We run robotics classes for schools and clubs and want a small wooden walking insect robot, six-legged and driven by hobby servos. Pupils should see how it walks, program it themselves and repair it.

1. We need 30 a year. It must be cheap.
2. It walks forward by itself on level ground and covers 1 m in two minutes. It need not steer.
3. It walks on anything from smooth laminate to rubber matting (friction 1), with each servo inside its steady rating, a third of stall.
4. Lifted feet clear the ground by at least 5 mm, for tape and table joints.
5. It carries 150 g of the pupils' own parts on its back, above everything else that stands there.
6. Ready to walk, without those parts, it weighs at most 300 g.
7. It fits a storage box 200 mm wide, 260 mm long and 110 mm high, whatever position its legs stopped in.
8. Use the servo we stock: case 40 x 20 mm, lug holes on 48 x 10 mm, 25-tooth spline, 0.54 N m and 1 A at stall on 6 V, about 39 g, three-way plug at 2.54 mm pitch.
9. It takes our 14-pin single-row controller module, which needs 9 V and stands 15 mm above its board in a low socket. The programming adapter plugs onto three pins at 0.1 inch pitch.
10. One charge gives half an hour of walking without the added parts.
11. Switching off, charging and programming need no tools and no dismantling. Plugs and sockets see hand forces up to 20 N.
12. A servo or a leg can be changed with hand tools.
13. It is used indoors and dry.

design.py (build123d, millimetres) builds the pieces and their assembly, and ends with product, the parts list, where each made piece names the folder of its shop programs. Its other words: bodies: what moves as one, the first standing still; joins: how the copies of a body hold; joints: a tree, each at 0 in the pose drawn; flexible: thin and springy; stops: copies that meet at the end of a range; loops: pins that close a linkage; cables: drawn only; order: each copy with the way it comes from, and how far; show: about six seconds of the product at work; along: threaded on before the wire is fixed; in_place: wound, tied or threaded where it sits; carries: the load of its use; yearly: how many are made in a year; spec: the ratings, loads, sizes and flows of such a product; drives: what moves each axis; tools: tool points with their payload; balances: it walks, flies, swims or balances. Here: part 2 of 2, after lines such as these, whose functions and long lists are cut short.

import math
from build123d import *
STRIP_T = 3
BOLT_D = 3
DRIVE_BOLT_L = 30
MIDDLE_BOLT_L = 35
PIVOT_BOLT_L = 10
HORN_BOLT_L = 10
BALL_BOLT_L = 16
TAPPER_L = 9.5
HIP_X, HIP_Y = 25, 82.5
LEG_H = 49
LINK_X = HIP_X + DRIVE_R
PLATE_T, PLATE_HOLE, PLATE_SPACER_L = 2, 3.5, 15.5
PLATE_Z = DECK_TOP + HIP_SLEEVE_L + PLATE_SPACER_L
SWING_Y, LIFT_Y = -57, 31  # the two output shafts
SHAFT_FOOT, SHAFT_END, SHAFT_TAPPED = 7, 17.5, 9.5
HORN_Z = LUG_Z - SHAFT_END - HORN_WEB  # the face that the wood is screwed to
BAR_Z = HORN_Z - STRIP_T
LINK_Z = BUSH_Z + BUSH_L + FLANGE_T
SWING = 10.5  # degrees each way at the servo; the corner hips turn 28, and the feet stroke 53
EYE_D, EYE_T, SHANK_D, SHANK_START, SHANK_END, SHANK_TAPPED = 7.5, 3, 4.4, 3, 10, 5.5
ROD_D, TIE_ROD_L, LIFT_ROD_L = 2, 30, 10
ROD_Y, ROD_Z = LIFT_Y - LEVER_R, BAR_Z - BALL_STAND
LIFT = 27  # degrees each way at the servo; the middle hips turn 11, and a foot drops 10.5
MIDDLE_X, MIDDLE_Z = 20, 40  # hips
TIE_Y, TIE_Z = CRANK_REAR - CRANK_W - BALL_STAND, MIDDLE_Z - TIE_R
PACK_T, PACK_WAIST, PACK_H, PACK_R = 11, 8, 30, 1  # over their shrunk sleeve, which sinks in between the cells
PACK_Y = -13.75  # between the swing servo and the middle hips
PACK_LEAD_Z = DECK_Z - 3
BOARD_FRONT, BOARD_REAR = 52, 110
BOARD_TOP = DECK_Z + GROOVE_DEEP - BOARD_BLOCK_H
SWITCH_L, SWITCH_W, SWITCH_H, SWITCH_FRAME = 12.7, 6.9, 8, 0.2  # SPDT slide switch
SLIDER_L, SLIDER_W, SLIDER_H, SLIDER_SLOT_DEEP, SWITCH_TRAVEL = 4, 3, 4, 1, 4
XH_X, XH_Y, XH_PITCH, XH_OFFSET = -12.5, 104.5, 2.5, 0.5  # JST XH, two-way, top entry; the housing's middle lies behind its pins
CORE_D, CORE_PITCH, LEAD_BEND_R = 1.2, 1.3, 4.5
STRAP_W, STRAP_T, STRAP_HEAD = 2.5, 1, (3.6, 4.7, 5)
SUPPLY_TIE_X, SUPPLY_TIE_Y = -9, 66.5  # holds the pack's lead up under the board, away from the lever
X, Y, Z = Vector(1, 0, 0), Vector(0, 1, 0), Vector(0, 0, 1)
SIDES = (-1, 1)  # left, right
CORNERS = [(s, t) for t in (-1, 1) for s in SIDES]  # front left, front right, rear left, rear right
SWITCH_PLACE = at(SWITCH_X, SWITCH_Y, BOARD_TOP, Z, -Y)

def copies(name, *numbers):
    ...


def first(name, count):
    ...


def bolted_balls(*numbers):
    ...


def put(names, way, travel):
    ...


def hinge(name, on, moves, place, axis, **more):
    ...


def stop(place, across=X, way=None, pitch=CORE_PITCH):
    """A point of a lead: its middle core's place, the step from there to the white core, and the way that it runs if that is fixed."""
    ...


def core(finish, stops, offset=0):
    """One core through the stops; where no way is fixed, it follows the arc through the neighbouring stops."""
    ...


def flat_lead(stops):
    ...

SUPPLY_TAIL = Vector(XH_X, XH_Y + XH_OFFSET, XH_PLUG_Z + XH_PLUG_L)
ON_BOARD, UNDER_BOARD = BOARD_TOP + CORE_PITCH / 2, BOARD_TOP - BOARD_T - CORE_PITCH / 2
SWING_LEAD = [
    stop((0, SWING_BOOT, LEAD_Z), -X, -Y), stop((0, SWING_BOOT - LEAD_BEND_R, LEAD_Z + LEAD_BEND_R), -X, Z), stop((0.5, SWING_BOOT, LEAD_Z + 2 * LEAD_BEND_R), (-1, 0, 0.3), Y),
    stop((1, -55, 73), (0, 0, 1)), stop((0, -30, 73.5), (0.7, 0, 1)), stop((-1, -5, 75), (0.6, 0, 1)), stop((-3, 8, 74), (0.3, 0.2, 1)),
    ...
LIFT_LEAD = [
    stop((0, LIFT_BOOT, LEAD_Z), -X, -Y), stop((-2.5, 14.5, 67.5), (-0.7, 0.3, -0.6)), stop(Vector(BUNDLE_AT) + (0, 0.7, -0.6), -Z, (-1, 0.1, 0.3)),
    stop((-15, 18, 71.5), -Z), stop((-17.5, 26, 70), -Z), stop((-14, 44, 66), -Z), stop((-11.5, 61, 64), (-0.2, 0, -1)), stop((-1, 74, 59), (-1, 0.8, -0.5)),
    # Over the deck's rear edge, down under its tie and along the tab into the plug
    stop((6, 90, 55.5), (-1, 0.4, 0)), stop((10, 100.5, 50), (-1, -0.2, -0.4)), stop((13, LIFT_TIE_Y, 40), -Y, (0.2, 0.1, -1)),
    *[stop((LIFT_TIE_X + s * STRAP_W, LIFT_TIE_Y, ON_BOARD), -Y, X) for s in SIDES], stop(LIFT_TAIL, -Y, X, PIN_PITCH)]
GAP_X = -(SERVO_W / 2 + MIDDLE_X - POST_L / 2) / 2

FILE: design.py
SUPPLY_LEAD = [
    stop((0, PACK_Y + PACK_T / 2, PACK_LEAD_Z), Z, Y), *[stop((GAP_X, y, PACK_LEAD_Z), Z, Y) for y in (12, 23)],
    stop((-12, 41, 38), (-1, 0.4, 1)), stop((-12, 57, UNDER_BOARD - 0.2), -X, Y),
    *[stop((SUPPLY_TIE_X, SUPPLY_TIE_Y + s * STRAP_W / 2, UNDER_BOARD), -X, Y) for s in SIDES], stop((-10, 78, 29), -X, Y), stop((XH_X, BOARD_REAR - 1, 29), -X, Y),
    stop((XH_X, SUPPLY_TAIL.Y + 2 * LEAD_BEND_R, BOARD_TOP + 1), -X, Z), stop(SUPPLY_TAIL + (0, 2 * LEAD_BEND_R, 0), -X, Z),
    stop(SUPPLY_TAIL + (0, LEAD_BEND_R, LEAD_BEND_R), -X, -Y, XH_PITCH), stop(SUPPLY_TAIL, -X, -Z, XH_PITCH)]

SERVO = "hobby servo, case 40 x 20 x 35, lug holes 48 x 10, nylon gears, 0.54 N m, 6 V, 1 A"
SWITCH = "slide switch SPDT, 12.7 x 6.9, 4 mm travel, lever 4"
CABLE_TIE = "cable tie 2.5 x 100, nylon, 80 N"
LONG_TIE = "cable tie 2.5 x 160, nylon, 80 N"  # reaches round the pack and the deck
BALL_LINK = "model ball link M2, short, 4.8 ball with foot"
PINE = {"material": "pine", "finish": "pine"}
BEECH = {"material": "beech", "finish": "beech"}  # where a bolt is drawn tight on the wood, and for the crossbar's stops
BRASS = {"material": "brass C360", "finish": "brass"}
HOSE = {"material": "silicone", "finish": "#bdbac6 rubber"}
PAYLOAD = 150
LEGS = ["front left", "front right", "rear left", "rear right"]
HANDS = ["left", "right"]
HEADERS = ["Servo header-1", "Angled servo header-1", "Programming header-1", "Battery socket-1"]
BEAMS = ["Left middle beam-1", "Middle beam-1"]
SERVOS = ["swing", "lift"]
SHAFT_THREAD = [{"male": False, "d": BOLT_D, "pitch": 0.5, "from": [0, 0, SHAFT_END], "to": [0, 0, SHAFT_END - SHAFT_TAPPED]}]
STALL = 0.54  # N m at 6 V
RATED = round(STALL / 3, 2)  # in steady use
STEP = [{"move": {"lift": LIFT}, "seconds": 0.5}, {"move": {"swing": SWING}, "seconds": 0.9}, {"move": {"lift": -LIFT}, "seconds": 0.5}, {"move": {"swing": -SWING}, "seconds": 0.9}]

product = {
    "name": "Wooden two-servo insect robot",
    "yearly": 30,
    "pieces": {
        "Deck": {"folder": "deck", "material": "plywood", "finish": "pine"},  # pine faced, bare
        "Plate": {"folder": "plate", "material": "plywood", "finish": "pine"},
        "Plate spacer": {"folder": "plate_spacer", **HOSE},
        "Bar stop": {"folder": "bar_stop", **BEECH},
        "Servo block": {"folder": "block", **PINE},
        "Board block": {"folder": "board_block", **PINE},
        "Hip post": {"folder": "hip_post", **BEECH},
        "Corner arm": {"folder": "corner_arm", **PINE},
        "Corner upright": {"folder": "corner_upright", **PINE},
        "Gusset": {"folder": "gusset", **PINE},
        "Middle beam": {"folder": "middle_beam", **PINE},
        "Left middle beam": {"folder": "left_middle_beam", **PINE},
        "Middle upright": {"folder": "middle_upright", **PINE},
        "Knee fillet": {"folder": "knee_fillet", **PINE},
        "Crank": {"folder": "crank", "material": "plywood", "finish": "pine"},
        "Side link": {"folder": "side_link", **PINE},
        "Crossbar": {"folder": "crossbar", **PINE},
        "Lift lever": {"folder": "lift_lever", **BEECH},
        "Hip bush": {"folder": "hip_bush", "material": "acetal (POM)", "finish": "white plastic"},
        "Middle bush": {"folder": "middle_bush", **BRASS},
        "Pivot bush": {"folder": "pivot_bush", **BRASS},
        "Hip sleeve": {"folder": "hip_sleeve", **HOSE},
        "Link sleeve": {"folder": "link_sleeve", **HOSE},
        "Board": {"folder": "board", "material": "FR4", "finish": "black plastic"},
        "Servo case": {"bought": SERVO, "material": "ABS", "finish": "black plastic", "grams": 35},
        "Servo output": {"bought": SERVO, "material": "PA6", "finish": "black plastic", "grams": 1.2, "threads": SHAFT_THREAD},
        "Servo case screw": {"bought": SERVO, "material": "steel", "finish": "zinc steel", "grams": 0.7},
        "Servo eyelet": {"bought": "nylon shoulder washer 2.4 x 4.4 x 2.3, flange 6.5", "material": "PA6", "finish": "black plastic", "grams": 0.05},
        "Cross horn": {"bought": "servo horn, four arms, 25 teeth", "material": "PA6", "finish": "black plastic", "grams": 1.4},
        "Straight horn": {"bought": "servo horn, two arms, 25 teeth", "material": "PA6", "finish": "black plastic", "grams": 0.9},
        "Link ball": {"bought": BALL_LINK, "material": "brass", "finish": "brass", "grams": 0.4},
        "Link socket": {"bought": BALL_LINK, "material": "PA6", "finish": "black plastic", "grams": 0.3,
                        "threads": [{"male": False, "d": ROD_D, "pitch": 0.4, "from": [SHANK_END, 0, 0], "to": [SHANK_END - SHANK_TAPPED, 0, 0]}]},
        "Tie rod": {"bought": f"ROD M2x{TIE_ROD_L}"},
        "Lift rod": {"bought": f"ROD M2x{LIFT_ROD_L}"},
        "Hip bolt": {"bought": "pan head machine screw 1/8 in BSW x 1 1/2 in", "material": "steel", "finish": "zinc steel", "grams": 2.1},
        "Drive bolt": {"bought": f"ISO7045 M3x{DRIVE_BOLT_L}"},
        "Middle bolt": {"bought": f"ISO7380 M3x{MIDDLE_BOLT_L}", "finish": "zinc steel"},
        "Pivot bolt": {"bought": f"ISO7045 M3x{PIVOT_BOLT_L}"},
        "Horn bolt": {"bought": f"ISO7045 M3x{HORN_BOLT_L}"},
        "Ball bolt": {"bought": f"ISO7045 M2x{BALL_BOLT_L}"},
        "Servo screw": {"bought": f"TAPPING 2.2x{TAPPER_L}"},
        "Bar screw": {"bought": f"TAPPING 2.2x{TAPPER_L}"},
        "Board screw": {"bought": f"TAPPING 2.2x{TAPPER_L}"},
        "Drive nut": {"bought": "ISO4032 M3"},  # locked with a drop of cyanoacrylate
        "Pivot nut": {"bought": "ISO4032 M3"},  # locked with a drop of cyanoacrylate
        "Middle nut": {"bought": "ISO10511 M3"},
        "Ball nut": {"bought": "ISO10511 M2"},
        "Tie nut": {"bought": "ISO4032 M2"},
        "Servo header": {"bought": "shrouded servo socket 1x3, keyed, 2.54 mm pitch, straight, 3 A", "material": "PBT-GF30", "finish": "black plastic", "grams": 0.4},
        "Angled servo header": {"bought": "shrouded servo socket 1x3, keyed, 2.54 mm pitch, angled, 3 A", "material": "PBT-GF30", "finish": "black plastic", "grams": 0.4},
        "Servo plug": {"bought": "servo lead plug, three-way, 2.54 mm pitch, 3 A", "material": "PA6", "finish": "black plastic", "grams": 0.4},
        "Programming header": {"bought": "angled male header, three-way, 0.1 inch pitch", "material": "PBT-GF30", "finish": "black plastic", "grams": 0.2},
        "Battery socket": {"bought": "JST XH header B2B-XH-A, two-way, 3 A", "material": "PA6", "finish": "white plastic", "grams": 0.2},
        "Battery plug": {"bought": "JST XH plug XHP-2, two-way, 3 A", "material": "PA6", "finish": "white plastic", "grams": 0.2},
        "Switch body": {"bought": SWITCH, "material": "steel", "finish": "zinc steel", "grams": 1.54},
        "Switch slider": {"bought": SWITCH, "material": "acetal (POM)", "finish": "black plastic", "grams": 0.3},
        "Battery pack": {"bought": "NiMH receiver battery pack 6 V 400 mAh 2 A, five 2/3 AAA cells in a row, 53 x 30 x 11, leads", "material": "PVC", "finish": "#d8b040 plastic", "grams": 38},
        "Pack tie": {"bought": LONG_TIE, "material": "PA6", "finish": "#b06a35 plastic", "grams": 0.45, "flexible": True},
        "Cable tie": {"bought": CABLE_TIE, "material": "PA6", "finish": "#b06a35 plastic", "grams": 0.3, "flexible": True},
        "Relief tie": {"bought": CABLE_TIE, "material": "PA6", "finish": "#b06a35 plastic", "grams": 0.3, "flexible": True},
    },
    "bodies": {
        "frame": ["Deck-1"],
        "crossbar": ["Servo output-1", "Cross horn-1", "Horn bolt-1", "Crossbar-1", *copies("Bar screw", 1, 2)],
        **{f"{leg} leg": [f"Corner arm-{n}", f"Corner upright-{n}", f"Gusset-{n}", f"Hip bush-{n}", f"Drive bolt-{n}", f"Drive nut-{n}", *copies("Link sleeve", n, n + 4)] for n, leg in enumerate(LEGS, 1)},
        **{f"{hand} link": [f"Side link-{n}", f"Pivot bolt-{n}", f"Pivot bush-{n}", f"Pivot nut-{n}"] for n, hand in enumerate(HANDS, 1)},
        "lever": ["Servo output-2", "Straight horn-1", "Horn bolt-2", "Lift lever-1", *copies("Bar screw", 3, 4), *bolted_balls(3)],
        "lift rod": ["Lift rod-1", *copies("Link socket", 3, 4)],
        **{f"middle {hand} leg": [BEAMS[n - 1], f"Middle upright-{n}", f"Crank-{n}", *copies("Knee fillet", 2 * n - 1, 2 * n), *bolted_balls(*balls)] for n, hand, balls in zip((1, 2), HANDS, ([1], [2, 4]))},
        "tie": ["Tie rod-1", *first("Tie nut", 2), *first("Link socket", 2)],
        "slider": ["Switch slider-1"],
    },
    "joins": [
        *[[name, "Deck-1", "glue"] for name in first("Servo block", 4) + first("Board block", 2) + first("Hip post", 4) + first("Bar stop", 2)],
        *[[f"{a}-{n}", f"{b}-{n}", "glue"] for n in range(1, 5) for a, b in (("Gusset", "Corner arm"), ("Gusset", "Corner upright"), ("Corner upright", "Corner arm"))],
        *[[f"Hip bush-{n}", f"Corner arm-{n}", "press"] for n in range(1, 5)],
        *[[name, beam, "glue"] for n, beam in enumerate(BEAMS, 1) for name in (f"Middle upright-{n}", f"Crank-{n}", *copies("Knee fillet", 2 * n - 1, 2 * n))],
        *[[f"Knee fillet-{k}", f"Middle upright-{(k + 1) // 2}", "glue"] for k in range(1, 5)],
        *[[name, f"Hip bolt-{n}", "press"] for n in range(1, 5) for name in (f"Hip sleeve-{n}", f"Plate spacer-{n}", f"Link sleeve-{n + 8}")],
        *[[f"Link sleeve-{n + k}", f"Drive bolt-{n}", "press"] for n in range(1, 5) for k in (0, 4)],
        *[[name, "Board-1", "solder"] for name in [*HEADERS, "Switch body-1"]],
        ["Servo plug-1", "Servo header-1", "press"],
        ["Servo plug-2", "Angled servo header-1", "press"],
        ["Battery plug-1", "Battery socket-1", "press"],
        *[[name, "Board-1", "tie"] for name in first("Relief tie", 2)],
        *[[name, held, "tie"] for name in first("Pack tie", 2) for held in ("Battery pack-1", "Deck-1")],
    ],
    # The servos' ranges are the program's, which also trims what a spline tooth leaves of their centres.
    # The leg joints have no stops and list no range: the linkage keeps the corner hips to 28 degrees each way and the middle hips to 11
    "joints": [
        hinge("swing", "frame", "crossbar", (0, SWING_Y, HORN_Z), Z, range=[-SWING, SWING]),
        *[hinge(f"{leg} hip", "frame", f"{leg} leg", (s * HIP_X, t * HIP_Y, LEG_H), Z) for leg, (s, t) in zip(LEGS, CORNERS)],
        *[hinge(f"{hand} drive bolt", f"front {hand} leg", f"{hand} link", (s * LINK_X, -HIP_Y, LINK_Z), Z) for hand, s in zip(HANDS, SIDES)],
        hinge("lift", "frame", "lever", (0, LIFT_Y, HORN_Z), Z, range=[-LIFT, LIFT]),
        {"name": "rod ball", "type": "ball", "on": "lever", "moves": "lift rod", "at": [0, ROD_Y, ROD_Z], "axis": list(Z)},
        *[hinge(f"middle {hand} hip", "frame", f"middle {hand} leg", (s * MIDDLE_X, 0, MIDDLE_Z), Y) for hand, s in zip(HANDS, SIDES)],
        hinge("tie ball", "middle right leg", "tie", (MIDDLE_X, TIE_Y, TIE_Z), Y),  # a ball, but the linkage turns it about y only
        {"name": "power", "type": "slide", "on": "frame", "moves": "slider", "at": list((SWITCH_PLACE * Pos(0, 0, SWITCH_H)).position), "axis": list(-Y), "range": [0, SWITCH_TRAVEL]},
    ],
    "stops": [{"joint": "power", "at": end, "between": ["Switch slider-1", "Switch body-1"]} for end in (0, SWITCH_TRAVEL)],
    "loops": [
        *[{"between": [f"{hand} link", f"rear {hand} leg"], "at": [s * LINK_X, HIP_Y, LINK_Z], "axis": list(Z)} for hand, s in zip(HANDS, SIDES)],
        *[{"type": "slot", "between": ["crossbar", f"{hand} link"], "at": [s * LINK_X, SWING_Y, BAR_Z + STRIP_T / 2], "axis": list(Z), "along": list(X)} for hand, s in zip(HANDS, SIDES)],
        {"type": "ball", "between": ["lift rod", "middle right leg"], "at": [MIDDLE_X, ROD_Y, ROD_Z], "axis": list(Y)},
        {"type": "ball", "between": ["tie", "middle left leg"], "at": [-MIDDLE_X, TIE_Y, TIE_Z], "axis": list(Y)},
    ],
    # Peak is the stall torque at 6 V. With the payload, skidding the feet on a floor of friction 1 asks up to 0.3 N m of the swing servo and 0.1 of the lift servo;
    "drives": [{"joint": joint, "by": [f"Servo case-{n}", f"Servo output-{n}"], "rated": RATED, "peak": STALL, "speed": 300} for n, joint in enumerate(SERVOS, 1)],
    "balances": True,  # it walks; it also stands without power
    "tools": [{"on": "Plate-1", "at": [0, 0, PLATE_Z + PLATE_T], "payload_kg": PAYLOAD / 1000}],
    "carries": [{"on": ["Plate-1"], "newtons": PAYLOAD / 100}],
    # Rails: 6 V from the five NiMH cells, by the red and black lead to J1, through the 2 A resettable fuse F1 and the power switch SW1, which is also the stop.
    #   Walking draws 0.5 A, or 0.8 A with the payload. Behind the 0.55 ohm of welded cells, plug, fuse and switch the rail is then 5.9 V, and 5.3 V on a nearly flat pack.
    #   Both servos starting or stalled draw 1.8 A and leave 5.4 V, or 4.9 V on a nearly flat pack; plug, switch and tracks bear 3 A.
    #   C1 steadies the rail; with a pack wired the wrong way round, D4 shorts it and F1 trips. The pack is charged in place, through its own plug, and lasts 40 minutes.
    #   1 A stall: swing servo, white-red-black lead to J2; its pulses come from P0 of the controller A1.
    #   1 A stall: lift servo, white-red-black lead to J3; its pulses come from P4. Each servo holds its own driver and potentiometer.
    # 9 V, 15 mA, from the step-up module A2, which is fed through D3 and C2 and holds its output down to a rail of 1.7 V:
    #   the controller's own 5 V regulator, and from that the LEDs D1 and D2 and the programming header J4.
    "cables": [
        *flat_lead(SWING_LEAD),
        *flat_lead(LIFT_LEAD),
        core("red plastic", SUPPLY_LEAD, 0.5),
        core("black plastic", SUPPLY_LEAD, -0.5),
    ],
    "order": [
        {"put": ["Deck-1"]},
        put(first("Servo block", 4) + first("Board block", 2) + first("Bar stop", 2), -Z, 20),
        *[{"group": f"{joint} servo", "steps": [
            {"put": [f"Servo case-{n}", f"Servo output-{n}", *copies("Servo case screw", *range(4 * n - 3, 4 * n + 1))]}, put(copies("Servo eyelet", *range(4 * n - 3, 4 * n + 1)), -Z, 10)]}
          for n, joint in enumerate(SERVOS, 1)],
        *[put([f"@{joint} servo"], -Z, 40) for joint in SERVOS],
        put(first("Servo screw", 8), -Z, 30),
        # Each middle leg is threaded on its bolt with its bushes and posts, and the posts are then glued in, so that they stand as far apart as the bushes are long.
        *[{"group": f"middle {hand} leg", "steps": [
            {"put": [BEAMS[n - 1]]}, put([f"Crank-{n}"], Y, 10), put([f"Middle upright-{n}"], s * X, 10), put(copies("Knee fillet", 2 * n - 1, 2 * n), Z, 20),
            put([f"Middle bush-{2 * n - 1}"], -Y, 15), put([f"Middle bush-{2 * n}"], Y, 15), put([f"Hip post-{2 * n - 1}"], -Y, 10),
            put([f"Middle bolt-{n}"], -Y, 40), put([f"Hip post-{2 * n}"], Y, 15), put([f"Middle nut-{n}"], Y, 10)]}
          for n, hand, s in zip((1, 2), HANDS, SIDES)],
        *[put([f"@middle {hand} leg"], -Z, 30) for hand in HANDS],
        {"group": "tie", "steps": [
            {"put": ["Tie rod-1"]}, *[put([f"Tie nut-{n}"], s * X, 15) for n, s in zip((1, 2), SIDES)],
            *[put([f"Link socket-{n}", f"Link ball-{n}"], s * X, 15) for n, s in zip((1, 2), SIDES)]]},
        put(["@tie"], -Y, 10),
        put(first("Ball bolt", 2), -Y, 20),
        put(first("Ball nut", 2), Y, 10),
        {"group": "lift rod", "steps": [{"put": ["Lift rod-1"]}, *[put([f"Link socket-{n}", f"Link ball-{n}"], s * X, 10) for n, s in zip((3, 4), SIDES)]]},
        {"group": "lever", "steps": [
            {"put": ["Straight horn-1"]}, put(["Lift lever-1"], -Z, 10), put(copies("Bar screw", 3, 4), -Z, 15),
            put(["@lift rod"], -Z, 10), put(["Ball bolt-3"], -Z, 20), put(["Ball nut-3"], Z, 10)]},
        put(["@lever"], -Z, 25),
        put(["Horn bolt-2"], -Z, 15),
        put(["Ball bolt-4"], Y, 20),
        put(["Ball nut-4"], -Y, 10),
        *[{"group": f"{leg} leg", "steps": [
            {"put": [f"Corner arm-{n}"]}, put([f"Gusset-{n}"], -Z, 10), put([f"Corner upright-{n}"], s * X, 10), put([f"Hip bush-{n}"], Z, 10),
            put([f"Drive bolt-{n}"], Z, 35), put([f"Drive nut-{n}"], -Z, 35), put([f"Link sleeve-{n}"], -Z, 20)]}
          for n, (leg, (s, t)) in enumerate(zip(LEGS, CORNERS), 1)],
        *[put([f"@{leg} leg"], -Z, 30) for leg in LEGS],
        put(first("Hip bolt", 4), -Z, 45),
        put(first("Hip sleeve", 4), Z, 35),
        put(first("Side link", 2), -Z, 20),
        put(copies("Link sleeve", 5, 6, 7, 8), -Z, 10),
        {"group": "crossbar", "steps": [{"put": ["Cross horn-1"]}, put(["Crossbar-1"], -Z, 10), put(copies("Bar screw", 1, 2), -Z, 15), put(first("Pivot bush", 2), Z, 10)]},
        put(["@crossbar"], -Z, 25),
        put(["Horn bolt-1", *first("Pivot bolt", 2)], -Z, 15),
        put(first("Pivot nut", 2), Z, 10),
        put(["Battery pack-1"], -Z, 40),
        {"put": first("Pack tie", 2), "in_place": "tied"},
        # The pack's lead is tied to the board before the board goes in, since blocks, servo and controller then shut in the tie's holes.
        {"group": "board", "steps": [
            {"put": ["Board-1"]}, put(HEADERS, Z, 10), put(["Switch body-1", "Switch slider-1"], Z, 10), {"put": ["Relief tie-2"], "in_place": "tied"}]},
        put(["@board"], -Z, 45),
        put(first("Board screw", 4), -Z, 25),
        put(["Servo plug-1", "Battery plug-1"], Z, 25),
        put(["Servo plug-2"], -X, 10),
        {"put": ["Cable tie-1", "Relief tie-1"], "in_place": "tied"},
        put(first("Plate spacer", 4), Z, 35),
        put(["Plate-1"], Z, 10),
        put(copies("Link sleeve", 9, 10, 11, 12), Z, 10),
    ],
    "show": [{"move": {"power": SWITCH_TRAVEL}, "seconds": 0.2}, *STEP, *STEP, {"move": {"swing": 0, "lift": 0}, "seconds": 0.6}],
    "spec": {
        "grams": 260,
        "volts": 6,
        "work": [  # N mm at the hips, with the payload: a middle foot lifts half the weight as it slides inward, and two corner feet, taken together, push it along the floor
            {"drive": "lift", "by": "motor", "out": "middle right hip", "travel": 22, "newtons": 184, "rated": 1000 * RATED},
            {"drive": "swing", "by": "motor", "out": "front right hip", "travel": 56, "newtons": 105, "rated": 1000 * RATED}],
    },
}
